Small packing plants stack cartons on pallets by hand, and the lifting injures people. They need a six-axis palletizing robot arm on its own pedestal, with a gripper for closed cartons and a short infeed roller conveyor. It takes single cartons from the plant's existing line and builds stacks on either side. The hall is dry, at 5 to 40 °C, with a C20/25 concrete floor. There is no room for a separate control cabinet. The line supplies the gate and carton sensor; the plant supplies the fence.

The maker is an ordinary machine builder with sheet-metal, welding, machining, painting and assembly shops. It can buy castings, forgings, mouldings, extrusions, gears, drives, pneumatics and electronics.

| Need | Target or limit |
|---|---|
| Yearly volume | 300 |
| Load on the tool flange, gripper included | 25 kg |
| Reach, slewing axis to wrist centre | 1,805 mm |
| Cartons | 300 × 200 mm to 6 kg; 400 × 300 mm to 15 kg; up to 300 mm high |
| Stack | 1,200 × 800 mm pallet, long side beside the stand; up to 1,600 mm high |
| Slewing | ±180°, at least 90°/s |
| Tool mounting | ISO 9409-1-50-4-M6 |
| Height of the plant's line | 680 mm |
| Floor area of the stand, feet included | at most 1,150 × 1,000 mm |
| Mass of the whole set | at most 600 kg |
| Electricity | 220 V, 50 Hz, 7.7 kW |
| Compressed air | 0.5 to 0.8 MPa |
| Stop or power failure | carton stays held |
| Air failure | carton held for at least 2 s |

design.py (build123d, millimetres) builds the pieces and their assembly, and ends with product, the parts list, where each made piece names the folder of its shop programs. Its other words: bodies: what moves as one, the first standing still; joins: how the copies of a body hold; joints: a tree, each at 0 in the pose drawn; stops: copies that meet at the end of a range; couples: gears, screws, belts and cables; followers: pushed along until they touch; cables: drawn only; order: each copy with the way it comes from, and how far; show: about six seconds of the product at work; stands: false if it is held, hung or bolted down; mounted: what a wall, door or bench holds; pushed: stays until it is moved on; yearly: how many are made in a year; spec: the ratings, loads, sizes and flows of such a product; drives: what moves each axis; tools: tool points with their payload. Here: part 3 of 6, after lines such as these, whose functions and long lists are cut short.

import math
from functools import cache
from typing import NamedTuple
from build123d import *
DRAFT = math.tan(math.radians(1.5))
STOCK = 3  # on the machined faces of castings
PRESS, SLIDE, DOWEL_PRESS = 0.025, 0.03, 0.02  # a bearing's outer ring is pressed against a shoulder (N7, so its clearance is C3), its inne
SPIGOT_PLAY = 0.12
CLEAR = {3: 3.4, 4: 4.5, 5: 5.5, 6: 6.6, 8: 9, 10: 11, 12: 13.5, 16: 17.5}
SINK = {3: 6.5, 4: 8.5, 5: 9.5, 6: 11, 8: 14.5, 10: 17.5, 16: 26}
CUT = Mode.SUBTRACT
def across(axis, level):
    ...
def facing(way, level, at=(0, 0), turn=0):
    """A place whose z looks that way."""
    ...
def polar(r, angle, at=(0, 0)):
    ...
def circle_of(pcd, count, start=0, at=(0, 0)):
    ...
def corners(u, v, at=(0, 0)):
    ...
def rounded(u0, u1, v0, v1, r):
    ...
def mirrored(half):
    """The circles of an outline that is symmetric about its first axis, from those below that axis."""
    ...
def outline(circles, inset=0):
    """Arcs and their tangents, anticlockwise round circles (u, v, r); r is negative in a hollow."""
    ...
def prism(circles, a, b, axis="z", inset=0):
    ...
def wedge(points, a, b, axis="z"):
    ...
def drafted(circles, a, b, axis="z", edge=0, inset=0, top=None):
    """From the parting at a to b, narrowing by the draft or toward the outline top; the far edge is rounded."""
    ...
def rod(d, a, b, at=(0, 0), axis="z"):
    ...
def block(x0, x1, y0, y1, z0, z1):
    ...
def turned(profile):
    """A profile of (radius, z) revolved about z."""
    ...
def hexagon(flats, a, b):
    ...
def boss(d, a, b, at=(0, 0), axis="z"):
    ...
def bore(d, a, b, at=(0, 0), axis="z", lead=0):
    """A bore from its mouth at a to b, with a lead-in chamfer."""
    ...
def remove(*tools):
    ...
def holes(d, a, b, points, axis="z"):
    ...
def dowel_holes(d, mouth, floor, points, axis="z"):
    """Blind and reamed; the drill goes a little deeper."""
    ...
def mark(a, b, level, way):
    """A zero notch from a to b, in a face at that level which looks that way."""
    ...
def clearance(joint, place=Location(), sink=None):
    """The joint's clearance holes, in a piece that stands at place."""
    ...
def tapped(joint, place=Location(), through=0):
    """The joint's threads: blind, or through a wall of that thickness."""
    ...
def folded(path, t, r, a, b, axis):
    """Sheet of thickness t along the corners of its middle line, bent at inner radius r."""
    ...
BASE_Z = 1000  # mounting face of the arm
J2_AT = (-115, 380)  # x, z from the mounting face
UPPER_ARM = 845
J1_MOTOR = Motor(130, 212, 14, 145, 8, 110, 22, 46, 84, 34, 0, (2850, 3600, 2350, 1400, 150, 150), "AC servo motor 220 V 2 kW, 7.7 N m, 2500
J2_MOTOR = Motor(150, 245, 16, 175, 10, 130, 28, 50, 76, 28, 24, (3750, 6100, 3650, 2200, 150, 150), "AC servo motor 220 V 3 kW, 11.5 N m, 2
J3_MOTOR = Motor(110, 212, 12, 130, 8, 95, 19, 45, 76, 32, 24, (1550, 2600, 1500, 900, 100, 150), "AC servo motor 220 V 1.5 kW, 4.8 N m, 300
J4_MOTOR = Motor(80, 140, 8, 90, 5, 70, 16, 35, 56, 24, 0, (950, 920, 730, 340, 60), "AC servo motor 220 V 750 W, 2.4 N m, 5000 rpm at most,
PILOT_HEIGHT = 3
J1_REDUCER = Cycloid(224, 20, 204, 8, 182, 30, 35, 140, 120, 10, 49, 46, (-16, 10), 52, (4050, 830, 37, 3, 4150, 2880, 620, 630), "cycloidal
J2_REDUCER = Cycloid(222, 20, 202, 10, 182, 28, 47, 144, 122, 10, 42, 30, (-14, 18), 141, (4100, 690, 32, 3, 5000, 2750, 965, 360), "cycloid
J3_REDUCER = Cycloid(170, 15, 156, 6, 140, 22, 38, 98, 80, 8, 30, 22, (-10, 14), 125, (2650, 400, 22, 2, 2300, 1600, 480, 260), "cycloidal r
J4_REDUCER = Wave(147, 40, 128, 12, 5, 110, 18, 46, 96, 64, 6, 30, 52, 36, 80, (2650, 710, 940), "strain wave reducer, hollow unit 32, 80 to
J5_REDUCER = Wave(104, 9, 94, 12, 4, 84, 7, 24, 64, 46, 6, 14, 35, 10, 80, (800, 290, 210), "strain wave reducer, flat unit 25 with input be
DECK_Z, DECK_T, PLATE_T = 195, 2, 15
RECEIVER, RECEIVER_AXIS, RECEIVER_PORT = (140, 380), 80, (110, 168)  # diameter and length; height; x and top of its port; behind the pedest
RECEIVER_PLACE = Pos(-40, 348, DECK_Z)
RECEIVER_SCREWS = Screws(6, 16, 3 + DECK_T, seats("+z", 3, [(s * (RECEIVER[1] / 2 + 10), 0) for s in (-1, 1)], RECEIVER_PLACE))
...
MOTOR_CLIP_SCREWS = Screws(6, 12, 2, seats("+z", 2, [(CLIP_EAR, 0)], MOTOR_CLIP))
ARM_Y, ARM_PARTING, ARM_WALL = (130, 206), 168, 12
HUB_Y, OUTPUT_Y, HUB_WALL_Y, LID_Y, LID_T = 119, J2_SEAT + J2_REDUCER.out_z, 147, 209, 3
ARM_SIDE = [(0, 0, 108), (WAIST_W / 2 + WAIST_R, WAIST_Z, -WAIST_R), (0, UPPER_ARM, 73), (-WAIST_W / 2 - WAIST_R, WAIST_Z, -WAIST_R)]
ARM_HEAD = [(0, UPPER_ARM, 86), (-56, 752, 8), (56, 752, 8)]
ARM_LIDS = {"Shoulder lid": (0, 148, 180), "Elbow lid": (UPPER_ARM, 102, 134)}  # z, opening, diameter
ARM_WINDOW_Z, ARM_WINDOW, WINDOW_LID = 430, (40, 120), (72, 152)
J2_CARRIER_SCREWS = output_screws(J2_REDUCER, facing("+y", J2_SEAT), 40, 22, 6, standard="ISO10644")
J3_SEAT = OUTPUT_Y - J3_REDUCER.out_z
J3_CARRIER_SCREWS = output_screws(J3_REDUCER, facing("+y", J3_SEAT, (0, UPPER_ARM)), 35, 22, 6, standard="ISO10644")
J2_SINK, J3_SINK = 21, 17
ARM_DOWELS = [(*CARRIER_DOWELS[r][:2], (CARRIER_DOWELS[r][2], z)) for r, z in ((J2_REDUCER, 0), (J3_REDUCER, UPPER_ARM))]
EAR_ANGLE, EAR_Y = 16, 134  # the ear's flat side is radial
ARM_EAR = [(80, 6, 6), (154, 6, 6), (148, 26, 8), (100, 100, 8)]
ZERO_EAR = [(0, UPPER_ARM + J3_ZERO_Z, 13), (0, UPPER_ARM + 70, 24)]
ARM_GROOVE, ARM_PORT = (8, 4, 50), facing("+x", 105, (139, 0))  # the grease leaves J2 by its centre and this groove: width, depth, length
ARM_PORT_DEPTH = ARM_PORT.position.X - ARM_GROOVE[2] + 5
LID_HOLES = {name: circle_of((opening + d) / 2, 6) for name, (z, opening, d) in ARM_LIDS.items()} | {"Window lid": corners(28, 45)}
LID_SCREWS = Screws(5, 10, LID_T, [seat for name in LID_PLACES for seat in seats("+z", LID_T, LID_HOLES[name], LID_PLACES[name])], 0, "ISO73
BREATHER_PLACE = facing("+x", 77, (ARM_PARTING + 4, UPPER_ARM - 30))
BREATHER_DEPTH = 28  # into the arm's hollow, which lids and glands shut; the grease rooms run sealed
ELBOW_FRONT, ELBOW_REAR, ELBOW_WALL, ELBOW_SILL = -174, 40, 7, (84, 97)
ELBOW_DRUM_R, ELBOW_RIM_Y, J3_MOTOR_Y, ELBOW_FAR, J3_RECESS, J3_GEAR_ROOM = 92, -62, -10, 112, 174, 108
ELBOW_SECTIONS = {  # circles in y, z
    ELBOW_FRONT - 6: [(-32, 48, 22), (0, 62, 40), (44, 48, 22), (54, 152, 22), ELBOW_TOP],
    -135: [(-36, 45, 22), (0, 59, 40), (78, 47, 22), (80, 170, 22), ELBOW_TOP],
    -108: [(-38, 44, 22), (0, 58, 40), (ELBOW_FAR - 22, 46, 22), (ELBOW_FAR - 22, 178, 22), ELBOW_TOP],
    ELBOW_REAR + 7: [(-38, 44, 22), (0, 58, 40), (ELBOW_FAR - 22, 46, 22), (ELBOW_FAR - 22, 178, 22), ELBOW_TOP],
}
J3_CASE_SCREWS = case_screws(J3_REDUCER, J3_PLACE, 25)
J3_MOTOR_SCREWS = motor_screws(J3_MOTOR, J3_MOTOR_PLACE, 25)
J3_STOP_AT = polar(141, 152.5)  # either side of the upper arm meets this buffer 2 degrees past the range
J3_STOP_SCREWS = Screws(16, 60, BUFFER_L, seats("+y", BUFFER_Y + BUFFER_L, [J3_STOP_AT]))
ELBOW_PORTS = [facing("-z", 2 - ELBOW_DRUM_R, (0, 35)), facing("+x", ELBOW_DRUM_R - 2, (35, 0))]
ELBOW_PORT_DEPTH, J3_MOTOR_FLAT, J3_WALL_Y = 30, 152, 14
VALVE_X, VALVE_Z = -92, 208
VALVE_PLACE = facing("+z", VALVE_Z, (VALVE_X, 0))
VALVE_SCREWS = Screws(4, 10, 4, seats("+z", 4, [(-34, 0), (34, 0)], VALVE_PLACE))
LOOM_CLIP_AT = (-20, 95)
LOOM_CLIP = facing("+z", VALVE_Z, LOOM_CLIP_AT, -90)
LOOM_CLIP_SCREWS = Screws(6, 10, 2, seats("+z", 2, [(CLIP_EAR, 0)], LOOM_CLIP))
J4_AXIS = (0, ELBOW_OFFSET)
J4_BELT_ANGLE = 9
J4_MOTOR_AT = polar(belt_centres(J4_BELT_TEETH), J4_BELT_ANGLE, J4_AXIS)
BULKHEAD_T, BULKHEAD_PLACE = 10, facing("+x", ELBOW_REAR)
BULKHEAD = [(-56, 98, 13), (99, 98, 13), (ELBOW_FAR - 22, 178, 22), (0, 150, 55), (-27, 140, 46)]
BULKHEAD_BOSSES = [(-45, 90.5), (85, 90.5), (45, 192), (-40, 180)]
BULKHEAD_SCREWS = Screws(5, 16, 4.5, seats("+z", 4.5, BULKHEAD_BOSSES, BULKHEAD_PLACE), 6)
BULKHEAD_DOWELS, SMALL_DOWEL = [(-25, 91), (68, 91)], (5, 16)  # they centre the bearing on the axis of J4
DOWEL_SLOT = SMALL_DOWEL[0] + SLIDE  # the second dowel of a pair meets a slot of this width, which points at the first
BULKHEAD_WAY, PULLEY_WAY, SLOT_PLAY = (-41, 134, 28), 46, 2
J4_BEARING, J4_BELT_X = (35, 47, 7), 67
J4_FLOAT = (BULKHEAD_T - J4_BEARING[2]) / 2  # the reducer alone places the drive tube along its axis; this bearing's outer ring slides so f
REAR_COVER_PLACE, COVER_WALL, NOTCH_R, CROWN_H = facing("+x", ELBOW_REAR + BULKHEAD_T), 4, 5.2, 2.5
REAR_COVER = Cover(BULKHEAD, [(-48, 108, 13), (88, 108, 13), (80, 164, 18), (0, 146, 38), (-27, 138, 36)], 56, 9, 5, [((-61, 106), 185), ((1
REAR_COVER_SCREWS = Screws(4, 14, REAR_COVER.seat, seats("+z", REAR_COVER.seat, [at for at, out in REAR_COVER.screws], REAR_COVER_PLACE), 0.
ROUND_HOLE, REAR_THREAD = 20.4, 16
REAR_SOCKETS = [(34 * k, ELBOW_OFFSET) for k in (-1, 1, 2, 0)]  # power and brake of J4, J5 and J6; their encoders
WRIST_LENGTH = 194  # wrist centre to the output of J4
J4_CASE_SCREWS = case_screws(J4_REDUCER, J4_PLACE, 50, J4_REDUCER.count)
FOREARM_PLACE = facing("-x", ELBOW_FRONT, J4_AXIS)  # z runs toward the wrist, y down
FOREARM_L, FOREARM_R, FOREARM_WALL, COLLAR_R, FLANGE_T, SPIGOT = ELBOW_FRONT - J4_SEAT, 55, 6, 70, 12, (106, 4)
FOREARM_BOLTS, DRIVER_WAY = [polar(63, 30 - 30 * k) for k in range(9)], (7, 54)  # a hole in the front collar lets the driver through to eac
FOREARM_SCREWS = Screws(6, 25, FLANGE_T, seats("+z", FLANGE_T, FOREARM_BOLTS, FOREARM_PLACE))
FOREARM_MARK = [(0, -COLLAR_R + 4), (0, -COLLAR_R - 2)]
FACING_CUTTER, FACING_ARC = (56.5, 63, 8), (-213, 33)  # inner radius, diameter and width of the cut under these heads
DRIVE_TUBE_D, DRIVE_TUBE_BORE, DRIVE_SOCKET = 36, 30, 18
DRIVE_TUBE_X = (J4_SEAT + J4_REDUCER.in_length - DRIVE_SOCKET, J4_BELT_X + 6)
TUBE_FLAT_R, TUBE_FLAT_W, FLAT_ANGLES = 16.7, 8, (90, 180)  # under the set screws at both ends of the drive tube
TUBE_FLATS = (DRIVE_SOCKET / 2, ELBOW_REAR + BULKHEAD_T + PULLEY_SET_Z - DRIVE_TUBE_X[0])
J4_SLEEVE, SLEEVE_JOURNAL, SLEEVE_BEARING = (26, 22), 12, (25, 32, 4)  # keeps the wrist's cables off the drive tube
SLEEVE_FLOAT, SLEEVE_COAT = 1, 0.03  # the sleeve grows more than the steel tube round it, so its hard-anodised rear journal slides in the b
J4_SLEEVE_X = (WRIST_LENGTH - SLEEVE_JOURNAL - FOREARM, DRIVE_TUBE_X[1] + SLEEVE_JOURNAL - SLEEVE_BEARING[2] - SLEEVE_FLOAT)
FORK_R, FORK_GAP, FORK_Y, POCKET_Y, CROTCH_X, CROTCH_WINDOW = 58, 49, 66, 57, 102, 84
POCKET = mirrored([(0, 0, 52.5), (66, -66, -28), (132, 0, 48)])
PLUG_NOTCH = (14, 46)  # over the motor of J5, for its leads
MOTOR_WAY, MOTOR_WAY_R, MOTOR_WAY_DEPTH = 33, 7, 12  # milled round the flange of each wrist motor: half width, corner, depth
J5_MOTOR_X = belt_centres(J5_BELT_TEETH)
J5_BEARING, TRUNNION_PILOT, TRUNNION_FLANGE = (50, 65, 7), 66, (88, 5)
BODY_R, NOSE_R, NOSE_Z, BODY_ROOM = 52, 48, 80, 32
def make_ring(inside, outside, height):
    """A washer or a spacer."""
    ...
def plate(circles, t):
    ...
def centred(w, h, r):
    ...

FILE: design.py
def make_pedestal_foot():
    with BuildPart() as foot:
        plate(centred(2 * (SHELL_X - SHELL_T), 2 * (SHELL_Y - SHELL_T), SHELL_R + 2), FOOT_T)
        add(prism(centred(110, 380, 30), 0, FOOT_T), mode=CUT)
        clearance(PEDESTAL_SCREWS, Pos(0, 0, DECK_Z))
    return foot.part


def make_gusset():
    with BuildPart() as gusset:
        with BuildSketch():
            Polygon((0, 0), (0, GUSSET_H), (-14, GUSSET_H), (-GUSSET_L, 14), (-GUSSET_L, 0), align=None)
        extrude(amount=GUSSET_T)
    return gusset.part


FRAME_PLACE = facing("+x", FRAME_X - SHELL_T)


def make_door_frame():
    with BuildPart() as frame:
        plate(rounded(-FRAME_Y, FRAME_Y, DECK_Z + FOOT_T, BASE_Z - TOP_T, 3), SHELL_T)
        add(Pos(0, DOOR_Z) * prism(centred(*OPENING, 10), 0, SHELL_T), mode=CUT)
        bore(32.4, 0, SHELL_T, WALL_GLANDS[0])
        holes(25.4, 0, SHELL_T, WALL_GLANDS[1:])
        holes(ROUND_HOLE, 0, SHELL_T, list(CELL_SOCKETS.values()))
        bore(16.4, 0, SHELL_T, WALL_AIR_GLAND)
        bore(CLEAR[EARTH_STUDS.d], 0, SHELL_T, FRAME_STUD_AT)
        tapped(DOOR_SCREWS, FRAME_PLACE, SHELL_T)
    return frame.part


def make_door():
    with BuildPart() as door:
        with BuildSketch():
            RectangleRounded(*DOOR, 8)
            with Locations(DOOR_VENTS):
                SlotOverall(90, 5, mode=CUT)
            with Locations(SWITCHES_AT):
                Circle(SWITCH_HOLE / 2, mode=CUT)
            with Locations(SWITCHES_AT[:3]):
                Rectangle(*SWITCH_NOTCH, align=(Align.CENTER, Align.MIN), mode=CUT)
        extrude(amount=DOOR_T)
        bore(CLEAR[EARTH_STUDS.d], 0, DOOR_T, DOOR_STUD_AT)
        for joint in (DOOR_SCREWS, ISOLATOR_SCREWS, DOOR_CLIP_SCREWS):
            clearance(joint, DOOR_PLACE)
    return door.part


def make_hinge_half(upper):
    """The lower half with the pin is welded to the pedestal's lip, the upper one to the door."""
    pin, lift = HINGE_PIN
    with BuildPart() as half:
        if upper:
            add([rod(HINGE_D, 0, HINGE_L / 2), block(FRAME_X + DOOR_T - HINGE_AT[0], -2, -12, -3, 0, HINGE_L / 2)])
            bore(pin + 0.2, 0, lift + 1, lead=0.5)
        else:
            add([rod(HINGE_D, -HINGE_L / 2, 0), block(SHELL_X - HINGE_AT[0], -1, 3, 12, -HINGE_L / 2, 0), rod(pin, 0, lift)])
    return half.part


LOUVRE_ROWS = [LOUVRE_PITCH * (k - (LOUVRES - 1) / 2) for k in range(LOUVRES)]


def make_louvre_panel():
    def hood(z):
        l, w, h = LOUVRE_L / 2, LOUVRE_W / 2, LOUVRE_H
        return wedge([(-w, z), (w, z), (-w, z + h)], -l, l, "x") & wedge([(-l, z), (l, z), (l - h, z + h), (h - l, z + h)], -w, w, "y")

    with BuildPart() as panel:
        with BuildSketch():
            Rectangle(*LOUVRE_PANEL)
        extrude(amount=LOUVRE_T)
        with Locations([(0, y) for y in LOUVRE_ROWS]):
            add(hood(LOUVRE_T))
            add(hood(0), mode=CUT)
        clearance(LOUVRE_SCREWS, LOUVRE_PLACE)
    return panel.part


POST_PROFILE = [(3, 0), (8, 0), (8, POST_L - 0.5), (7.5, POST_L), (3, POST_L)]


def make_panel_post():
    with BuildPart() as post:
        add(turned(POST_PROFILE))
    return post.part


def make_control_panel():
    with BuildPart() as panel:
        plate(centred(*PANEL, 5), PANEL_T)
        clearance(PANEL_SCREWS, PANEL_PLACE)
        for joint in (DEVICE_SCREWS, BOARD_SCREWS, EARTH_SCREWS):
            tapped(joint, PANEL_PLACE, PANEL_T)
    return panel.part


def make_brake_board():
    with BuildPart() as board:
        with BuildSketch():
            Rectangle(*BOARD)
            with Locations(BOARD_HOLES):
                Circle(1.6, mode=CUT)
        extrude(amount=BOARD_T)
    return board.part


@cache
def make_device(name):
    """A bought unit of the controls, with two ears, and terminals at the top and bottom of its front."""
    w, h, depth, places = DEVICES[name]
    with BuildPart() as unit:
        add(block(-w / 2, w / 2, -h / 2, h / 2, 0, depth - 10))
        add(block(-10, 10, -h / 2 - 11, h / 2 + 11, 0, EAR_T))
        holes(CLEAR[4], 0, EAR_T, [(0, -h / 2 - 6), (0, h / 2 + 6)])
        add([block(4 - w / 2, w / 2 - 4, v - 7, v + 7, depth - 10, depth) for v in (12 - h / 2, h / 2 - 12)])
        if "drive" in name:  # cooling fins
            add([block(w / 2 - 14, w / 2, -h / 2, h / 2, z, z + 6) for z in range(12, depth - 30, 12)], mode=CUT)
    return unit.part


def make_earth_bar():
    length, width, height = EARTH_BAR
    with BuildPart() as bar:
        plate(centred(length, width, 1), height)
        holes(5.2, height, 3, [(u, 0) for u in EARTH_WAYS])
        clearance(EARTH_SCREWS, EARTH_PLACE)
    return bar.part


def make_filter_mat():
    with BuildPart() as mat:
        plate(centred(*FILTER_MAT[:2], 2), FILTER_MAT[2])
        holes(FAN_SPACER[1], 0, FILTER_MAT[2], FAN_BOX_POSTS)
    return mat.part


def make_fan_box():
    """A tray, with the outside of its back on z = 0; its ends reach the wall, and its sides the filter mat."""
    w, h, t = FAN_BOX[0] / 2, FAN_BOX[1] / 2, FAN_BOX_T
    relief = 2 * t + 0.5
    with BuildPart() as box:
        for half, other, axis, rim in ((w, h, "y", FILTER_MAT[2] - 1 - FAN_BOX_D), (h, w, "x", 0.5 - FAN_BOX_D)):
            add(folded([(t / 2 - half, rim), (t / 2 - half, -t / 2), (half - t / 2, -t / 2), (half - t / 2, rim)], t, t, relief - other, other - relief, axis))
        bore(FAN_BORE, -t, 0, FAN_AT)
        for joint in (FAN_BOX_SCREWS, FAN_SCREWS):
            clearance(joint, FAN_BOX_PLACE)
    return box.part


def make_fan():
    with BuildPart() as fan:
        plate(centred(120, 120, 6), FAN_FLANGE)
        boss(120, 0, FAN_T)
        bore(FAN_BORE, 0, FAN_T)
        boss(44, 0, FAN_T - 1)
        add([Rot(0, 0, 72 * k) * Pos(0, 0, FAN_T / 2) * Rot(35, 0, 0) * block(18, 53, -14, 14, -0.6, 0.6) for k in range(5)])
        add([Rot(0, 0, 45 + 90 * k) * block(20, 58, -2, 2, 0, 2) for k in range(4)])
        holes(4.3, 0, FAN_FLANGE, FAN_HOLES)
    return fan.part


def make_panel_switch(kind):
    """Emergency stop, push button, key selector or main isolator, in a 22 mm hole."""
    with BuildPart() as switch:
        boss(22, -DOOR_T - 12, 0)
        if kind == "stop":
            add(turned([(0, 0), (15, 0), (15, 10), (10, 12), (10, 18), (20, 20), (20, 27), (12, 32), (0, 33)]))
        if kind in ("button", "key"):
            add(turned([(0, 0), (15, 0), (15, 11), (12, 12), (11, 9), (0, 9)]))
        if kind == "key":
            add(block(-1.5, 1.5, -10, 10, 9, 32))
        if kind == "isolator":
            add([block(-32, 32, -32, 32, 0, 6), rod(46, 6, 14), block(-5, 5, -23, 23, 14, 32)])
            clearance(ISOLATOR_SCREWS, DOOR_PLACE * Pos(*ISOLATOR_AT, DOOR_T))
        else:
            add(block(0.1 - SWITCH_NOTCH[0] / 2, SWITCH_NOTCH[0] / 2 - 0.1, 0, SWITCH_NOTCH[1] - 0.3, 0.2 - DOOR_T, 0))  # lug
    return switch.part


def make_contact_block():
    """The switch's contacts, on the collar that screws onto it behind the door."""
    with BuildPart() as contacts:
        add(block(-20, 20, -22, 22, -40, 0))
        bore(22, 0, -14)
    return contacts.part


def make_isolator_contacts():
    """Four screws on a square of 48 draw the handle's plate and the switch against the door."""
    with BuildPart() as contacts:
        add(prism(centred(ISOLATOR_BODY, ISOLATOR_BODY, 3), -40, 0))
        bore(SWITCH_HOLE, 0, -14)
        tapped(ISOLATOR_SCREWS, DOOR_PLACE * Pos(*ISOLATOR_AT))
    return contacts.part


def make_air_set():
    """Filter-regulator with its gauge and bracket, and the elbow into the pedestal."""
    with BuildPart() as unit:
        add([block(-35, 35, 24, 40, 0, 3), block(-18, 18, 22, 26, 0, AIR_OUT)])
        add(prism(rounded(-21, 21, AIR_OUT - 21, AIR_OUT + 21, 5), -18, 24, "y"))
        add(facing("-y", -18, (0, AIR_OUT)) * turned([(0, 0), (18, 0), (18, 42), (12, 54), (4, 56), (4, 66), (0, 66)]))
        boss(34, AIR_OUT + 21, AIR_OUT + 36)
        boss(13, AIR_INLET, 40, (0, AIR_OUT), "x")
        add(Solid.make_sphere(13, Plane((AIR_INLET, 0, AIR_OUT))))
        boss(20, 0, AIR_OUT, (AIR_INLET, 0))
        boss(AIR_STUB[0], -AIR_STUB[1], 0, (AIR_INLET, 0))
        clearance(AIR_SCREWS, AIR_PLACE)
    return unit.part


def make_pressure_switch():
    """A tee on the air set's stub, with the switch on its branch."""
    length, height = PRESSURE_SWITCH
    with BuildPart() as switch:
        add([hexagon(22, -length, 0), rod(20, 0, height, (0, -length / 2), "y")])
        bore(AIR_STUB[0], 0, -12)
        bore(AIR_STUB[0], -length, 12 - length)
        bore(8, 0, -length)
    return switch.part

def make_check_valve():
    """One outlet looks up, to the arm, and one aside, to the receiver."""
    length, reach = CHECK_VALVE
    with BuildPart() as valve:
        add([hexagon(19, -length, 0), rod(AIR_STUB[0], 0, 10)])
        for axis in "xy":
            boss(15, 0, reach, (0, -length / 2), axis)
        bore(8, 10, 0)
    return valve.part


def make_air_receiver():
    r, half = RECEIVER[0] / 2, RECEIVER[1] / 2
    with BuildPart() as receiver:
        boss(2 * r, -half, half, (0, RECEIVER_AXIS), "x")
        fillet(receiver.edges().filter_by(GeomType.CIRCLE), 40)
        plate(centred(2 * half + 40, 40, 5), 3)
        add([block(x - 2, x + 2, -20, 20, 0, RECEIVER_AXIS) for x in (60 - half, half - 60)])
        boss(18, RECEIVER_AXIS, RECEIVER_PORT[1], (RECEIVER_PORT[0], 0))
        room = rod(2 * r - 4, 2 - half, half - 2, (0, RECEIVER_AXIS), "x")
        remove(room.fillet(38, room.edges().filter_by(GeomType.CIRCLE)))
        bore(8, RECEIVER_PORT[1], RECEIVER_AXIS, (RECEIVER_PORT[0], 0))
        clearance(RECEIVER_SCREWS, RECEIVER_PLACE)
    return receiver.part


def make_air_knob():
    with BuildPart() as knob:
        add(facing("+y", 26, (0, AIR_OUT)) * turned([(0, 0), (21, 0), (21, 16), (16, 20), (15, 40), (0, 42)]))
    return knob.part


def make_air_slide():
    with BuildPart() as slide:
        boss(22, -62, -26, (0, AIR_OUT), "x")
        bore(13, -62, -26, (0, AIR_OUT), "x")
    return slide.part


# ================================================================ base

def base_pattern():
    with BuildPart() as pattern:
        add(drafted(centred(BASE_FOOT, BASE_FOOT, 16), -STOCK, BASE_FOOT_T + 1.5, edge=2))
        add(drafted(BASE_PLAN, -STOCK, BASE_TOP + STOCK, edge=7, top=BASE_CROWN))
        add(drafted(rounded(142, BASE_REAR + 3, -115, 115, 12), BASE_TOP - 10, TUNNEL_TOP + STOCK, edge=7))
    return pattern.part


def base_core():
    room = lambda x: mirrored([(-98, -44, 12), (x, -100, 12), (58, -98, 12), (88, -70, 10)])
    with BuildPart() as core:
        add(drafted(room(-48), BASE_FLOOR, BASE_DECK, top=room(FACET_X + 2)))
        add(prism(rounded(-66, 66, BASE_FLOOR, BASE_DECK - 2, 10), 70, 160, "x"))
        add(prism(rounded(-95, 95, BASE_FLOOR, DOG_FLOOR, 26), 152, BASE_REAR + 10, "x"))
        boss(BASE_MOUTH, -STOCK, BASE_FLOOR)
        boss(SLEEVE_D - 6, BASE_DECK, BASE_TOP + STOCK)
    return core.part


def port(place, depth):
    """A spot-faced M8 port for grease, and the way that is drilled on from it."""
    add([place * rod(8, -PORT_THREAD, 0), place * rod(6.8, -depth, 0), place * rod(15, 0, 8)], mode=CUT)


def make_base():
    with BuildPart() as base:
        add(base_pattern())
        add(base_core(), mode=CUT)
        remove(block(-200, 200, -200, 200, -10, 0), block(-200, TOP_FLAT, -200, 200, BASE_TOP, 160), block(100, 200, -200, 200, TUNNEL_TOP, 160), block(BASE_REAR, 220, -200, 200, -10, 200))
        bore(J1_REDUCER.out_d + 0.04, BASE_TOP, CARRIER_Z, lead=0.5)
        bore(SLEEVE_COLLAR[0] + 0.4, CARRIER_Z, CARRIER_Z - SLEEVE_COLLAR[1])
        bore(SLEEVE_D + 0.04, CARRIER_Z, BASE_DECK - 1)
        remove(prism(DOG_SLOT, DOG_Z, TUNNEL_TOP), prism(NOSE_WAY, BASE_TOP, TUNNEL_TOP))
        remove(Pos(0, 0, BASE_TOP - HEAD_TRACK[1]) * make_ring(J1_REDUCER.pcd - HEAD_TRACK[0], J1_REDUCER.pcd + HEAD_TRACK[0], HEAD_TRACK[1]))
        bore(GREASE_WAY, CARRIER_Z, J1_GREASE_Z, J1_GREASE_AT)
        port(BASE_PORT, BASE_PORT_DEPTH)
        mark(*BASE_MARK, BASE_TOP, "+z")
        clearance(J1_CARRIER_SCREWS)
        clearance(BASE_SCREWS)
        clearance(HARNESS_CLAMP_SCREWS)
        holes(8.2, 0, BASE_FOOT_T + 2, BASE_DOWELS)
        tapped(STANDOFFS)
        tapped(DOG_COVER_SCREWS)
    return base.part


def make_stop_segment():
    """z = 0 lies on the reducer's flange; the tooth points along x."""
    r = J1_REDUCER.pcd / 2
    with BuildPart() as segment:
        with BuildSketch() as blank:
            SlotArc(Edge.make_circle(r, Plane.XY, -SEGMENT_ARC, SEGMENT_ARC), SEGMENT_W)
            SlotArc(Edge.make_line((r + 2, 0), (TOOTH_R - TOOTH_W / 2, 0)), TOOTH_W)
            fillet([v for v in blank.vertices() if abs(abs(v.Y) - TOOTH_W / 2) < 0.01 and v.X < r + SEGMENT_W / 2], 3)
        extrude(amount=SEGMENT_T)
        clearance(SEGMENT_SCREWS._replace(grip=SEGMENT_T - SEGMENT_SCREWS.sunk), SEGMENT_PLACE)
    return segment.part


def dog_outline():
    w, l, nose = (DOG[0] - DOG_PLAY) / 2, DOG[1] / 2, DOG_NOSE[1] / 2
    return mirrored([(4 - DOG_NOSE[0], 4 - nose, 4), (-w - 6, -nose - 6, -6), (2 - w, 2 - l, 2), (w - 2, 2 - l, 2)])


def make_stop_dog():
    """Its foot runs in the slot, and its nose reaches over the base's top."""
    with BuildPart() as dog:
        plate(dog_outline(), DOG[2])
        remove(block(-DOG_NOSE[0], (DOG_PLAY - DOG[0]) / 2, -DOG[1], DOG[1], 0, DOG_NOSE[2]))
    return dog.part


def make_crush_tube():
    side, wall, length = CRUSH_TUBE
    with BuildPart() as tube:
        with BuildSketch():
            Rectangle(side, side)
            Rectangle(side - 2 * wall, side - 2 * wall, mode=CUT)
        extrude(amount=length)
    return tube.part


def make_stop_pad():
    """z = 0 lies on the tube's end."""
    side, wall, length = CRUSH_TUBE
    with BuildPart() as pad:
        plate(centred(side, side, 2), STOP_PAD[0])
        add(prism(centred(side - 2 * wall + 0.2, side - 2 * wall + 0.2, 1), -STOP_PAD[1], 0))
    return pad.part


def make_dog_cover():
    with BuildPart() as cover:
        plate(DOG_COVER, DOG_COVER_T)
        clearance(DOG_COVER_SCREWS, Pos(0, 0, TUNNEL_TOP))
    return cover.part


def make_cable_bush():
    """z = 0 is the underside of its flange."""
    inner, flange, length, t = CABLE_BUSH
    r, tip = (SLEEVE_BORE - BUSH_PLAY) / 2, t - length
    catch = tip + BUSH_BARB[1]
    with BuildPart() as bush:
        boss(flange, 0, t)
        add(turned([(0, tip), (r, tip), (r + BUSH_BARB[0], catch), (r, catch), (r, 0), (0, 0)]))
        bore(inner, t, tip, lead=1.5)
        remove(block(0, flange, -BUSH_SLIT / 2, BUSH_SLIT / 2, tip, t))
    return bush.part


def connector_box_pattern():
    return drafted(BOX_RIM, -STOCK, BOX_DEPTH + BOX_STOCK, edge=5)


def connector_box_core():
    return drafted(BOX_RIM, -STOCK, BOX_DEPTH - BOX_T, edge=2, inset=BOX_T + 0.5)


def make_connector_box():
    """A closed hood; its rim lies on z = 0."""
    with BuildPart() as box:
        add(connector_box_pattern())
        remove(connector_box_core())
        add(block(-BOX_W, BOX_W, -BOX_H, BOX_H, 0, BOX_DEPTH), mode=Mode.INTERSECT)
        add([Pos(*at) * prism(centred(*PLUG_WINDOW, 4), 0, BOX_DEPTH) for at in PLUGS], mode=CUT)
        bore(16.4, 0, BOX_DEPTH, AIR_GLAND_AT)
        bore(CLEAR[EARTH_STUDS.d], 0, BOX_DEPTH, BOX_STUD_AT)
        for joint in (BOX_SCREWS, BATTERY_SCREWS, SOCKET_SCREWS):
            clearance(joint, BOX_RIM_PLACE)
    return box.part


def make_box_gasket():
    width, t = BOX_GASKET
    with BuildPart() as gasket:
        plate(BOX_RIM, t)
        remove(prism(BOX_RIM, 0, t, inset=width))
    return gasket.part


def make_base_socket():
    with BuildPart() as socket:
        plate(centred(43, 113, 4), 4)
        add([prism(centred(43, 92, 5), 4, 26), prism(centred(33, 80, 3), -16, 0)])
        add([block(s * 23 - 1.5, s * 23 + 1.5, -30, 30, 12, 24) for s in (-1, 1)])  # locking levers
        holes(CLEAR[4], 0, 4, corners(16, 51.5))
    return socket.part


PLUG_OUTLET = 49


def make_harness_plug(outlet):
    with BuildPart() as plug:
        add(drafted(centred(43, 92, 6), 26, 70, edge=5))
        boss(outlet, -40, -56, (0, PLUG_OUTLET), "y")
    return plug.part


def make_battery():
    with BuildPart() as pack:
        add(prism(centred(40, 56, 4), -BOX_T - 28, -BOX_T))
        tapped(BATTERY_SCREWS, BOX_PLACE * Pos(*BATTERY_AT))
    return pack.part


COLLAR_Z, COLLAR_TOP = CARRIER_Z - SLEEVE_COLLAR[1], CARRIER_Z - COLLAR_PLAY
BUSH_GROOVE_AT = CABLE_BUSH[2] - CABLE_BUSH[3] - (BUSH_BARB[1] + BUSH_GROOVE[1]) / 2  # its near wall, from the sleeve's end
J1_SLEEVE_PROFILE = [(SLEEVE_BORE / 2 + 1, SLEEVE_Z[0]), (SLEEVE_D / 2 - 0.5, SLEEVE_Z[0]), (SLEEVE_D / 2, SLEEVE_Z[0] + 0.5), (SLEEVE_D / 2, COLLAR_Z), (SLEEVE_COLLAR[0] / 2, COLLAR_Z),
                     (SLEEVE_COLLAR[0] / 2, COLLAR_TOP), (SLEEVE_D / 2, COLLAR_TOP), (SLEEVE_D / 2, SLEEVE_Z[1] - 2), (SLEEVE_D / 2 - 0.8, SLEEVE_Z[1]),
                     (SLEEVE_BORE / 2 + 1, SLEEVE_Z[1]), (SLEEVE_BORE / 2, SLEEVE_Z[1] - 1), (SLEEVE_BORE / 2, SLEEVE_Z[0] + 1)]


def make_j1_sleeve():
    with BuildPart() as sleeve:
        add(turned(J1_SLEEVE_PROFILE))
        for end, inward in zip(SLEEVE_Z, (1, -1)):
            bore(BUSH_GROOVE[0], end + inward * BUSH_GROOVE_AT, end + inward * (BUSH_GROOVE_AT + BUSH_GROOVE[1]))
    return sleeve.part


# ================================================================ turret

def parted(low, high, reach, axis):
    """All between two levels of z that a mould parted at y = 0 lets go; axis is the third one."""
    lean = DRAFT * reach
    return wedge([(-reach, low + lean), (0, low), (reach, low + lean), (reach, high - lean), (0, high), (-reach, high - lean)], -400, 400, axis)


def turret_pattern():
    with BuildPart() as pattern:
        add(prism(TABLE_PLAN, 150, 300) & parted(TABLE_Z[0] - 3, TABLE_Z[1] + 2 * STOCK, 130, "x"))
        add(rod(SKIRT_D, 150, 210) & parted(J1_SEAT - 2 * STOCK, 220, 130, "x"))
        add(drafted(WEB, 0, J2_SEAT + STOCK, "y"))
        add(drafted(WEB, 0, J2_MOTOR_Y - STOCK, "y", edge=2))
        add(drafted(CHEEK, 0, CHEEK_Y, "y", edge=3))
        add(drafted([(*J2_STOP_AT, J2_BOSS_R)], 0, BUFFER_Y + STOCK, "y"))  # from the parting, as it is wider than the web's edge allows
        add(drafted(ZERO_LUG, 0, J2_SEAT + STOCK, "y"))
        add(drafted(TABLE_RECESS, -130, -70, "y") - prism(TABLE_PLAN, 150, 300, inset=RECESS_DEPTH), mode=CUT)
    return pattern.part


def turret_cores():
    with BuildPart() as below:
        add(turned([(0, 150), (J1_REDUCER.pilot / 2 - STOCK, 150), (J1_REDUCER.pilot / 2 - STOCK, GEAR_ROOM - STOCK), (27, GEAR_ROOM - STOCK), (27, 265), (0, 265)]))
        boss(PINION_ROOM - 2 * STOCK, PINION_FLOOR + STOCK, 265, J1_MOTOR_AT)
    with BuildPart() as beside:
        depth = J2_SEAT - J2_REDUCER.back
        add(facing("+y", 0, J2_AT) * turned([(0, -30), (62, -30), (62, J2_WALL_Y), (J2_GEAR_ROOM / 2 - 6, J2_WALL_Y), (J2_GEAR_ROOM / 2, J2_WALL_Y + 6), (J2_GEAR_ROOM / 2, depth),
                                              (J2_REDUCER.pilot / 2 - STOCK, depth + 2), (J2_REDUCER.pilot / 2 - STOCK, J2_SEAT + 5), (0, J2_SEAT + 5)]))
    return below.part, beside.part


def make_turret():
    with BuildPart() as turret:
        add(turret_pattern())
        add(list(turret_cores()), mode=CUT)
        add([block(-130, 130, -130, 130, 140, J1_SEAT), block(TABLE_FLAT, 200, -140, 140, TABLE_Z[1], 270)], mode=CUT)
        add(block(*J2_FLAT[:2], J2_SEAT, 90, *J2_FLAT[2:]), mode=CUT)
        bore(2 * J2_BOSS_R, BUFFER_Y + 10, BUFFER_Y, J2_STOP_AT, "y")
        bore(J1_REDUCER.pilot, J1_SEAT, GEAR_ROOM, lead=1)
        bore(J1_BEARING[1] - PRESS, GEAR_ROOM, GEAR_ROOM + J1_BEARING[2], lead=0.5)
        bore(J1_SHOULDER, GEAR_ROOM, GEAR_ROOM + J1_BEARING[2] + 2)
        bore(J1_SEAL[1], GEAR_ROOM, 270)
        bore(J1_MOTOR.pilot, TABLE_Z[1], TABLE_Z[1] - PILOT_HEIGHT - 1, J1_MOTOR_AT, lead=0.5)
        bore(PINION_ROOM, TABLE_Z[1], PINION_FLOOR, J1_MOTOR_AT)
        bore(J2_REDUCER.pilot, J2_SEAT, J2_SEAT - J2_REDUCER.back - 1, J2_AT, "y", 1)
        bore(J2_MOTOR_FLAT, J2_MOTOR_Y - 10, J2_MOTOR_Y, J2_AT, "y")
        bore(J2_MOTOR.pilot, J2_MOTOR_Y, J2_WALL_Y + 1, J2_AT, "y", 0.5)
        bore(ZERO_PIN, J2_SEAT, -1, J2_ZERO_AT, "y")
        add(prism(CHEEK_SLOT, J2_AT[0] - DRUM_R - 2, SLOT_FLOOR, "x"), mode=CUT)
        add([seat * rod(SINK[6], 0, BLANK_SCREWS.sunk) for seat in BLANK_SCREWS.seats], mode=CUT)
        add([seat * rod(SINK[8], 0, CHEEK_SCREWS.sunk) for seat in CHEEK_SCREWS.seats], mode=CUT)
        remove(MOTOR_CLIP * rod(MOTOR_CLIP_SEAT[0], 0, 5, (MOTOR_CLIP_SEAT[1], 0)))
        mark(*TURRET_MARK, J1_SEAT, "-z")
        for joint in (J1_CASE_SCREWS, SEGMENT_SCREWS, J1_MOTOR_SCREWS, J2_CASE_SCREWS, J2_MOTOR_SCREWS, J2_STOP_SCREWS, HOSE_SCREWS, BLANK_SCREWS, CHEEK_SCREWS, MOTOR_CLIP_SCREWS):
            tapped(joint)
        for place, depth in zip(TURRET_PORTS, PORT_DEPTHS):
            port(place, depth)
    return turret.part


def make_hose_bracket():
    with BuildPart() as bracket:
        plate(mirrored([(104, -18, 6), (HOSE_OUT, 0, 30)]), HOSE_BRACKET_T)
        bore(HOSE_THREAD + 0.4, 0, HOSE_BRACKET_T, (HOSE_OUT, 0))
        clearance(HOSE_SCREWS, HOSE_PLACE)
    return bracket.part


def make_buffer(bush):
    """Polyurethane, or the steel bush that it is bonded to."""
    with BuildPart() as buffer:
        add(make_ring(16.4, BUFFER_BUSH_D, BUFFER_L) if bush else Pos(0, 0, 1) * make_ring(BUFFER_BUSH_D, BUFFER_D, BUFFER_L - 2))
    return buffer.part


# ================================================================ upper arm

def upper_arm_pattern():
    with BuildPart() as pattern:
        for y in ARM_Y:
            add(drafted(ARM_SIDE, ARM_PARTING, y, "y", edge=7))
        add(drafted(ARM_HEAD, ARM_PARTING, HUB_Y - STOCK, "y"))
        add(drafted(ARM_HEAD, ARM_PARTING, ARM_Y[1] + 1, "y", edge=5))
        add([Rot(0, -EAR_ANGLE, 0) * drafted(ARM_EAR, ARM_PARTING, EAR_Y, "y"), drafted(ZERO_EAR, ARM_PARTING, HUB_Y - STOCK, "y")])
        add(drafted([(0, 0, 98)], ARM_Y[0] + 2, HUB_Y - STOCK, "y", top=[(0, 0, 92)]))
        for z, opening, d in ARM_LIDS.values():
            add(drafted([(0, z, d / 2 + 4)], ARM_Y[1] - 2, LID_Y + STOCK, "y", top=[(0, z, d / 2)]))
        add(Pos(0, 0, ARM_WINDOW_Z) * drafted(centred(WINDOW_LID[0] + 6, WINDOW_LID[1] + 6, 23), ARM_Y[1] - 2, LID_Y + STOCK, "y", top=centred(*WINDOW_LID, 20)))
    return pattern.part


def upper_arm_core():
    with BuildPart() as core:
        add(prism(ARM_SIDE, ARM_Y[0] + ARM_WALL, ARM_Y[1] - ARM_WALL, "y", ARM_WALL))
        fillet(core.edges().filter_by(lambda e: abs((e @ 0).Y - (e @ 1).Y) < 1), 5)
        add([rod(d, ARM_Y[0], HUB_WALL_Y, (0, z), "y") for z, d in ((0, 200), (UPPER_ARM, 136))], mode=CUT)
        for z, opening, d in ARM_LIDS.values():
            boss(opening, ARM_PARTING, LID_Y + STOCK, (0, z), "y")
        add(Pos(0, 0, ARM_WINDOW_Z) * prism(centred(*ARM_WINDOW, 15), ARM_PARTING, LID_Y + STOCK, "y"))
    return core.part


def make_upper_arm():
    with BuildPart() as arm:
        add(upper_arm_pattern())
        add(upper_arm_core(), mode=CUT)
        add([block(-150, 150, 100, HUB_Y, -150, 1000), block(-150, 150, LID_Y, 230, -150, 1000)], mode=CUT)
        bore(J2_REDUCER.out_d + 0.04, HUB_Y, OUTPUT_Y, (0, 0), "y", 0.5)
        bore(J3_REDUCER.out_d + 0.04, HUB_Y, OUTPUT_Y, (0, UPPER_ARM), "y", 0.5)
        clearance(J2_CARRIER_SCREWS, sink=J2_SINK)
        clearance(J3_CARRIER_SCREWS, sink=J3_SINK)
        for d, length, at in ARM_DOWELS:
            dowel_holes(d - DOWEL_PRESS, OUTPUT_Y, OUTPUT_Y + length / 2, [at], "y")
        dowel_holes(ZERO_PIN, ARM_Y[0] - 1, ARM_Y[0] + ZERO_DEPTH, [(0, J2_ZERO_Z)], "y")
        bore(ZERO_PIN, HUB_Y, ARM_PARTING + 1, (0, UPPER_ARM + J3_ZERO_Z), "y")
        width, depth, length = ARM_GROOVE
        add(prism([(0, 0, width / 2), (length, 0, width / 2)], OUTPUT_Y, OUTPUT_Y + depth, "y"), mode=CUT)
        bore(GREASE_WAY, OUTPUT_Y, ARM_PORT.position.Y, (length, 0), "y")
        port(ARM_PORT, ARM_PORT_DEPTH)
        tapped(LID_SCREWS)
        port(BREATHER_PLACE, BREATHER_DEPTH)
    return arm.part


def make_lid(name):
    with BuildPart() as lid:
        plate([(0, 0, ARM_LIDS[name][2] / 2)] if name in ARM_LIDS else centred(*WINDOW_LID, 20), LID_T)
        if name in ARM_LIDS:
            bore(HOSE_THREAD + 0.4, 0, LID_T)
        holes(CLEAR[LID_SCREWS.d], 0, LID_T, LID_HOLES[name])
    return lid.part


def make_shoulder_lid():
    return make_lid("Shoulder lid")


def make_elbow_lid():
    return make_lid("Elbow lid")


def make_window_lid():
    return make_lid("Window lid")


# ================================================================ elbow and forearm

def elbow_loft(inset):
    return Solid.make_loft([across("x", x) * outline(circles, inset) for x, circles in ELBOW_SECTIONS.items()], ruled=True)


def elbow_pattern():
    front, rear, lean = ELBOW_FRONT - 5, ELBOW_REAR + 6, 120 * DRAFT
    with BuildPart() as pattern:
        add(elbow_loft(0) & wedge([(front + lean, -120), (rear - lean, -120), (rear, 0), (rear - lean, 120), (front + lean, 120), (front, 0)], 0, 220))
        add(drafted([(0, 0, ELBOW_DRUM_R)], 0, J3_SEAT + STOCK, "y"))
        add(drafted([(0, 0, ELBOW_DRUM_R)], 0, ELBOW_RIM_Y, "y", edge=4))
        add(drafted([(*J3_STOP_AT, STOP_BOSS_R - 1)], 60, BUFFER_Y + STOCK, "y"))
        add(drafted(rounded(LOOM_CLIP_AT[0] - 13, LOOM_CLIP_AT[0] + 13, 180, VALVE_Z + 4.5, 4), 0, LOOM_CLIP_AT[1] + 3, "y"))  # rib under the loom's clip
        add(drafted(centred(90, 34, 8), 198, VALVE_Z + STOCK, top=centred(86, 26, 6)).moved(Pos(VALVE_X, 0, 0)))
        add(drafted([(0, 0, 82)], -100, J3_MOTOR_Y - STOCK, "y", top=[(0, 0, 77)]), mode=CUT)  # the motor's well
        add(drafted([(0, 0, J3_RECESS / 2 - 1)], ELBOW_FAR + 5, J3_SEAT + STOCK, "y"), mode=CUT)
    return pattern.part


def elbow_cores():
    with BuildPart() as inside:
        add(elbow_loft(ELBOW_WALL))
        add([rod(2 * ELBOW_DRUM_R + 2, -130, 130, (0, 0), "y"), block(-25, 60, -130, 130, 0, ELBOW_SILL[1]), block(-200, ELBOW_FRONT + 22, -130, 130, 0, 220)], mode=CUT)
        add([rod(15, ELBOW_REAR - 24, 60, at, "x") for at in BULKHEAD_BOSSES[2:]], mode=CUT)
        add(rod(18, ELBOW_FAR - 16, 130, (0, J3_ZERO_Z), "y"), mode=CUT)
        add([rod(38, ELBOW_FAR - 44, 130, J3_STOP_AT, "y"), block(VALVE_X - 48, VALVE_X + 44, -12, 12, 192, 220), LOOM_CLIP * rod(14, -18, 0, (CLIP_EAR, 0))], mode=CUT)
        boss(SPIGOT[0] - 2 * STOCK, ELBOW_FRONT - 6, ELBOW_FRONT + 24, J4_AXIS, "x")
    with BuildPart() as drum:
        depth, pilot = J3_SEAT - J3_REDUCER.back, J3_REDUCER.pilot / 2 - STOCK
        add(facing("+y", 0) * turned([(0, -15), (44, -15), (44, J3_WALL_Y), (J3_GEAR_ROOM / 2, J3_WALL_Y), (pilot, 22), (pilot, J3_SEAT + STOCK), (0, J3_SEAT + STOCK)]))
    return inside.part, drum.part

def make_elbow():
    with BuildPart() as elbow:
        add(elbow_pattern())
        add(list(elbow_cores()), mode=CUT)
        remove(block(-200, ELBOW_FRONT, -130, 130, 0, 220), block(ELBOW_REAR, 60, -130, 130, ELBOW_SILL[0], 220), block(VALVE_X - 55, ELBOW_REAR, -30, 130, VALVE_Z, 220))
        bore(2 * STOP_BOSS_R, BUFFER_Y + 10, BUFFER_Y, J3_STOP_AT, "y")
        dowel_holes(ZERO_PIN, ELBOW_FAR + 1, ELBOW_FAR - ZERO_DEPTH, [(0, J3_ZERO_Z)], "y")
        bore(J3_RECESS, ELBOW_FAR + 10, J3_SEAT, (0, 0), "y")
        bore(J3_REDUCER.pilot, J3_SEAT, J3_SEAT - J3_REDUCER.back - 1, (0, 0), "y", 1)
        bore(J3_MOTOR_FLAT, J3_MOTOR_Y - 10, J3_MOTOR_Y, (0, 0), "y")
        bore(J3_MOTOR.pilot, J3_MOTOR_Y, J3_WALL_Y + 1, (0, 0), "y", 0.5)
        bore(SPIGOT[0], ELBOW_FRONT, ELBOW_FRONT + SPIGOT[1] + 1, J4_AXIS, "x", 0.5)
        dowel_holes(SMALL_DOWEL[0] - DOWEL_PRESS, ELBOW_REAR, ELBOW_REAR - SMALL_DOWEL[1] / 2, BULKHEAD_DOWELS, "x")
        for joint in (J3_CASE_SCREWS, J3_MOTOR_SCREWS, FOREARM_SCREWS, BULKHEAD_SCREWS, VALVE_SCREWS, J3_STOP_SCREWS, LOOM_CLIP_SCREWS):
            tapped(joint)
        for place in ELBOW_PORTS:
            port(place, ELBOW_PORT_DEPTH)
    return elbow.part


def make_bulkhead():
    with BuildPart() as part:
        plate(BULKHEAD, BULKHEAD_T)
        bore(J4_BEARING[1] + SLIDE, BULKHEAD_T, 0, J4_AXIS, lead=0.5)
        add(prism(slot(J4_MOTOR_AT, J4_MOTOR.pilot + 0.2, J4_BELT_ANGLE), 0, PILOT_HEIGHT + 0.5), mode=CUT)
        add([prism(slot(at, CLEAR[5], J4_BELT_ANGLE), 0, BULKHEAD_T) for at in circle_of(J4_MOTOR.pcd, 4, 45, J4_MOTOR_AT)], mode=CUT)
        bore(PULLEY_WAY, 0, BULKHEAD_T, J4_MOTOR_AT)
        bore(BULKHEAD_WAY[2], 0, BULKHEAD_T, BULKHEAD_WAY[:2])
        clearance(BULKHEAD_SCREWS, BULKHEAD_PLACE)
        holes(SMALL_DOWEL[0], 0, BULKHEAD_T, BULKHEAD_DOWELS[:1])
        add(prism(slot(BULKHEAD_DOWELS[1], DOWEL_SLOT), 0, BULKHEAD_T), mode=CUT)
        tapped(REAR_COVER_SCREWS, BULKHEAD_PLACE, BULKHEAD_T)
    return part.part


def slot(at, width, angle=0):
    """A hole drawn out along a belt, to tension it, or along the line of two dowels."""
    return [(*polar(s * SLOT_PLAY / 2, angle, at), width / 2) for s in (-1, 1)]


def crown(cover, below):
    foot = cover.height - below
    return drafted(cover.crown, foot, foot + CROWN_H, edge=4, inset=below / 4, top=[(u, v, r - 2 * CROWN_H) for u, v, r in cover.crown])


def cover_pattern(cover):
    """A dished cover with a notch for each screw; its rim lies on z = 0, with stock below."""
    with BuildPart() as pattern:
        add(drafted(cover.rim, -STOCK, cover.height, edge=cover.edge, top=cover.top))
        if cover.crown:
            add(crown(cover, 0))
        add([drafted([(*at, NOTCH_R + DRAFT * cover.height), (*polar(25, out, at), NOTCH_R + DRAFT * cover.height)], cover.height + 1, cover.seat + 0.5) for at, out in cover.screws], mode=CUT)
    return pattern.part


def cover_core(cover):
    r = NOTCH_R + DRAFT * cover.height + COVER_WALL
    with BuildPart() as core:
        add(drafted(cover.rim, -STOCK, cover.height - COVER_WALL, edge=cover.edge - COVER_WALL + 1, inset=COVER_WALL + 0.5, top=cover.top))
        if cover.crown:
            add(crown(cover, COVER_WALL))
        add([drafted([(*at, r), (*polar(25, out, at), r)], cover.height, -STOCK) for at, out in cover.screws], mode=CUT)
    return core.part


def make_rear_cover():
    with BuildPart() as cover:
        add(cover_pattern(REAR_COVER))
        add(cover_core(REAR_COVER), mode=CUT)
        split(bisect_by=Plane.XY)
        holes(REAR_THREAD + 0.4, REAR_COVER.height - 10, REAR_COVER.height, REAR_SOCKETS)
        clearance(REAR_COVER_SCREWS, REAR_COVER_PLACE)
    return cover.part


VALVE_PORTS = {"coils": (-18, 20), "inlet": (0, 20), "suction": (18, 20), "blow-off": (18, 36)}


def make_air_valve():
    with BuildPart() as valve:
        add([block(-40, 40, -11, 11, 0, 4), prism(rounded(-28, 28, 4, 46, 3), -13, 13, "y")])
        boss(12, 46, 52, (4, 0))
        add([rod(13, 13, 22, at, "y") for at in VALVE_PORTS.values()])
        clearance(VALVE_SCREWS, VALVE_PLACE)
    return valve.part


def forearm_pattern():
    """z = 0 is the face that meets the elbow; the mould parts at x = 0."""
    r, length, low, lean = FOREARM_R, FOREARM_L, -SPIGOT[1] - 2, 2 * DRAFT * 40
    with BuildPart() as pattern:
        with BuildSketch(Plane.XZ):
            with BuildLine():
                Polyline((r + 1, 26), (r + 2, FLANGE_T + 5), (COLLAR_R, FLANGE_T + 2), (COLLAR_R, low - 3), (0, low - 3), (0, length + 6), (COLLAR_R, length + 6), (COLLAR_R, length - 30),
                         (COLLAR_R - 1.5, length - 31), (COLLAR_R - 1.5, length - 44), (r + 2, length - 52))
                ThreePointArc((r + 2, length - 52), (r - 1, 0.42 * length), (r + 1, 26))
            make_face()
        revolve(axis=Axis.Z)
        for s in (-1, 1):
            add(drafted([(48, 66, 5), (48, 5, 5), (106, 5, 4)], 0, s * 20, "x", edge=2.5))  # gusset
            add(drafted([(0, 60, 5), (0, length - 50, 5)], s * 45, s * (r + 3), "x", edge=2))  # side rib
        add(wedge([(-80, low - 2.5 + lean), (0, low - 2.5), (80, low - 2.5 + lean), (80, length + 5 - lean), (0, length + 5), (-80, length + 5 - lean)], -120, 120, "y"), mode=Mode.INTERSECT)
    return pattern.part


def forearm_core():
    inner = FOREARM_R - FOREARM_WALL - 1
    return turned([(0, -10), (inner - 1, -10), (inner, 30), (inner, FOREARM_L - 50), (J4_REDUCER.pilot / 2 - STOCK, FOREARM_L - 35), (J4_REDUCER.pilot / 2 - STOCK, FOREARM_L + 6), (0, FOREARM_L + 6)])


def make_forearm():
    inner, cutter, width = FACING_CUTTER
    with BuildPart() as forearm:
        add(forearm_pattern())
        add(forearm_core(), mode=CUT)
        add([rod(300, FOREARM_L, FOREARM_L + 10), rod(300, -20, -SPIGOT[1]), Pos(0, 0, -SPIGOT[1]) * make_ring(SPIGOT[0] - SPIGOT_PLAY, 300, SPIGOT[1])], mode=CUT)
        with BuildSketch(Plane.XY.offset(FLANGE_T)):  # seat of the screws' heads
            SlotArc(Edge.make_circle(inner + cutter / 2, Plane.XY, *FACING_ARC), cutter)
        extrude(amount=width, mode=CUT)
        bore(J4_REDUCER.pilot, FOREARM_L, FOREARM_L - J4_REDUCER.back - 1, lead=1)
        clearance(FOREARM_SCREWS, FOREARM_PLACE)
        holes(DRIVER_WAY[0], FOREARM_L, FOREARM_L - DRIVER_WAY[1], FOREARM_BOLTS)
        mark(*FOREARM_MARK, FOREARM_L, "+z")
        tapped(J4_CASE_SCREWS, FOREARM_PLACE)
    return forearm.part


DRIVE_TUBE_L = DRIVE_TUBE_X[1] - DRIVE_TUBE_X[0]
JOURNAL_L = DRIVE_TUBE_X[1] - ELBOW_REAR - J4_FLOAT
JOURNAL_R, SEAT_R, SEAT_Z = (J4_BEARING[0] - SLIDE) / 2, (SLEEVE_BEARING[1] - PRESS) / 2, DRIVE_TUBE_L - SLEEVE_BEARING[2]
DRIVE_TUBE_PROFILE = [(DRIVE_TUBE_BORE / 2, 0), (JOURNAL_R - 0.5, 0), (JOURNAL_R, 0.5), (JOURNAL_R, DRIVE_SOCKET + 2), (DRIVE_TUBE_D / 2, DRIVE_SOCKET + 2),
                      (DRIVE_TUBE_D / 2, DRIVE_TUBE_L - JOURNAL_L), (JOURNAL_R, DRIVE_TUBE_L - JOURNAL_L), (JOURNAL_R, DRIVE_TUBE_L - 0.3), (JOURNAL_R - 0.3, DRIVE_TUBE_L),
                      (SEAT_R + 0.3, DRIVE_TUBE_L), (SEAT_R, DRIVE_TUBE_L - 0.3), (SEAT_R, SEAT_Z), (DRIVE_TUBE_BORE / 2, SEAT_Z)]
J4_SLEEVE_L, SLEEVE_END_R = J4_SLEEVE_X[1] - J4_SLEEVE_X[0], (SLEEVE_BEARING[0] - SLIDE - SLEEVE_COAT) / 2
J4_SLEEVE_END = [(J4_SLEEVE[1] / 2, 0.5), (J4_SLEEVE[1] / 2 + 0.5, 0), (SLEEVE_END_R - 0.3, 0), (SLEEVE_END_R, 0.3), (SLEEVE_END_R, SLEEVE_JOURNAL), (J4_SLEEVE[0] / 2, SLEEVE_JOURNAL)]
J4_SLEEVE_PROFILE = J4_SLEEVE_END + [(r, J4_SLEEVE_L - z) for r, z in J4_SLEEVE_END[::-1]]


def make_drive_tube():
    with BuildPart() as tube:
        add(turned(DRIVE_TUBE_PROFILE))
        add([Rot(0, 0, a) * block(TUBE_FLAT_R, 20, -10, 10, z - TUBE_FLAT_W / 2, z + TUBE_FLAT_W / 2) for a in FLAT_ANGLES for z in TUBE_FLATS], mode=CUT)
    return tube.part


def make_j4_sleeve():
    with BuildPart() as sleeve:
        add(turned(J4_SLEEVE_PROFILE))
    return sleeve.part


# ================================================================ wrist

WRIST_REAR = WRIST_LENGTH + 2
J5_MOTOR_WAY = rounded(J5_MOTOR_X - MOTOR_WAY - SLOT_PLAY / 2, J5_MOTOR_X + MOTOR_WAY + SLOT_PLAY / 2, -MOTOR_WAY, MOTOR_WAY, MOTOR_WAY_R)
J6_MOTOR_WAY = centred(2 * MOTOR_WAY, 2 * MOTOR_WAY, MOTOR_WAY_R)


def wrist_housing_pattern():
    plan = rounded(-80, WRIST_REAR + 4.5, -FORK_Y - 4.5, FORK_Y + 4.5, 5)
    with BuildPart() as pattern:
        add(prism([(0, 0, FORK_R), (190, 0, FORK_R + 6)], -80, 80, "y"))
        add(facing("+x", 0) * turned([(0, -70), (89, -70), (88, 150), (85, 178), (58, WRIST_REAR), (57, WRIST_REAR + 6), (0, WRIST_REAR + 6)]), mode=Mode.INTERSECT)
        add(drafted(plan, 0, 70).fuse(drafted(plan, 0, -70)), mode=Mode.INTERSECT)
    return pattern.part


def wrist_housing_core():
    with BuildPart() as core:
        add(wedge([(-70, -70), (CROTCH_X + 14, -70), (CROTCH_X, -50), (CROTCH_X, 50), (CROTCH_X + 14, 70), (-70, 70)], -FORK_GAP, FORK_GAP, "y"))
        add(prism(rounded(CROTCH_X + 6, WRIST_LENGTH - 14.5, -50, 50, 10), 9 - POCKET_Y - 2, POCKET_Y - 9 + 2, "y") & prism(centred(100, 100, 26), CROTCH_X, WRIST_LENGTH, "x"))
        boss(CROTCH_WINDOW, CROTCH_X - 1, CROTCH_X + 10, (0, 0), "x")
        add(prism(rounded(J5_MOTOR_X - MOTOR_WAY, J5_MOTOR_X + MOTOR_WAY, -BODY_ROOM, BODY_ROOM, 12), -FORK_Y, FORK_Y, "y"))
        add(prism(rounded(J5_MOTOR_X - PLUG_NOTCH[0], J5_MOTOR_X + PLUG_NOTCH[0], 20, PLUG_NOTCH[1], 6), -POCKET_Y - 2, -12, "y"))
        for s in (-1, 1):
            add(prism(POCKET, s * (POCKET_Y + 2), s * (FORK_Y + 5), "y", 2))
        boss(J5_REDUCER.pilot - 2 * STOCK, 0, FORK_Y, (0, 0), "y")
        boss(TRUNNION_PILOT - 2 * STOCK, -FORK_Y, 0, (0, 0), "y")
    return core.part
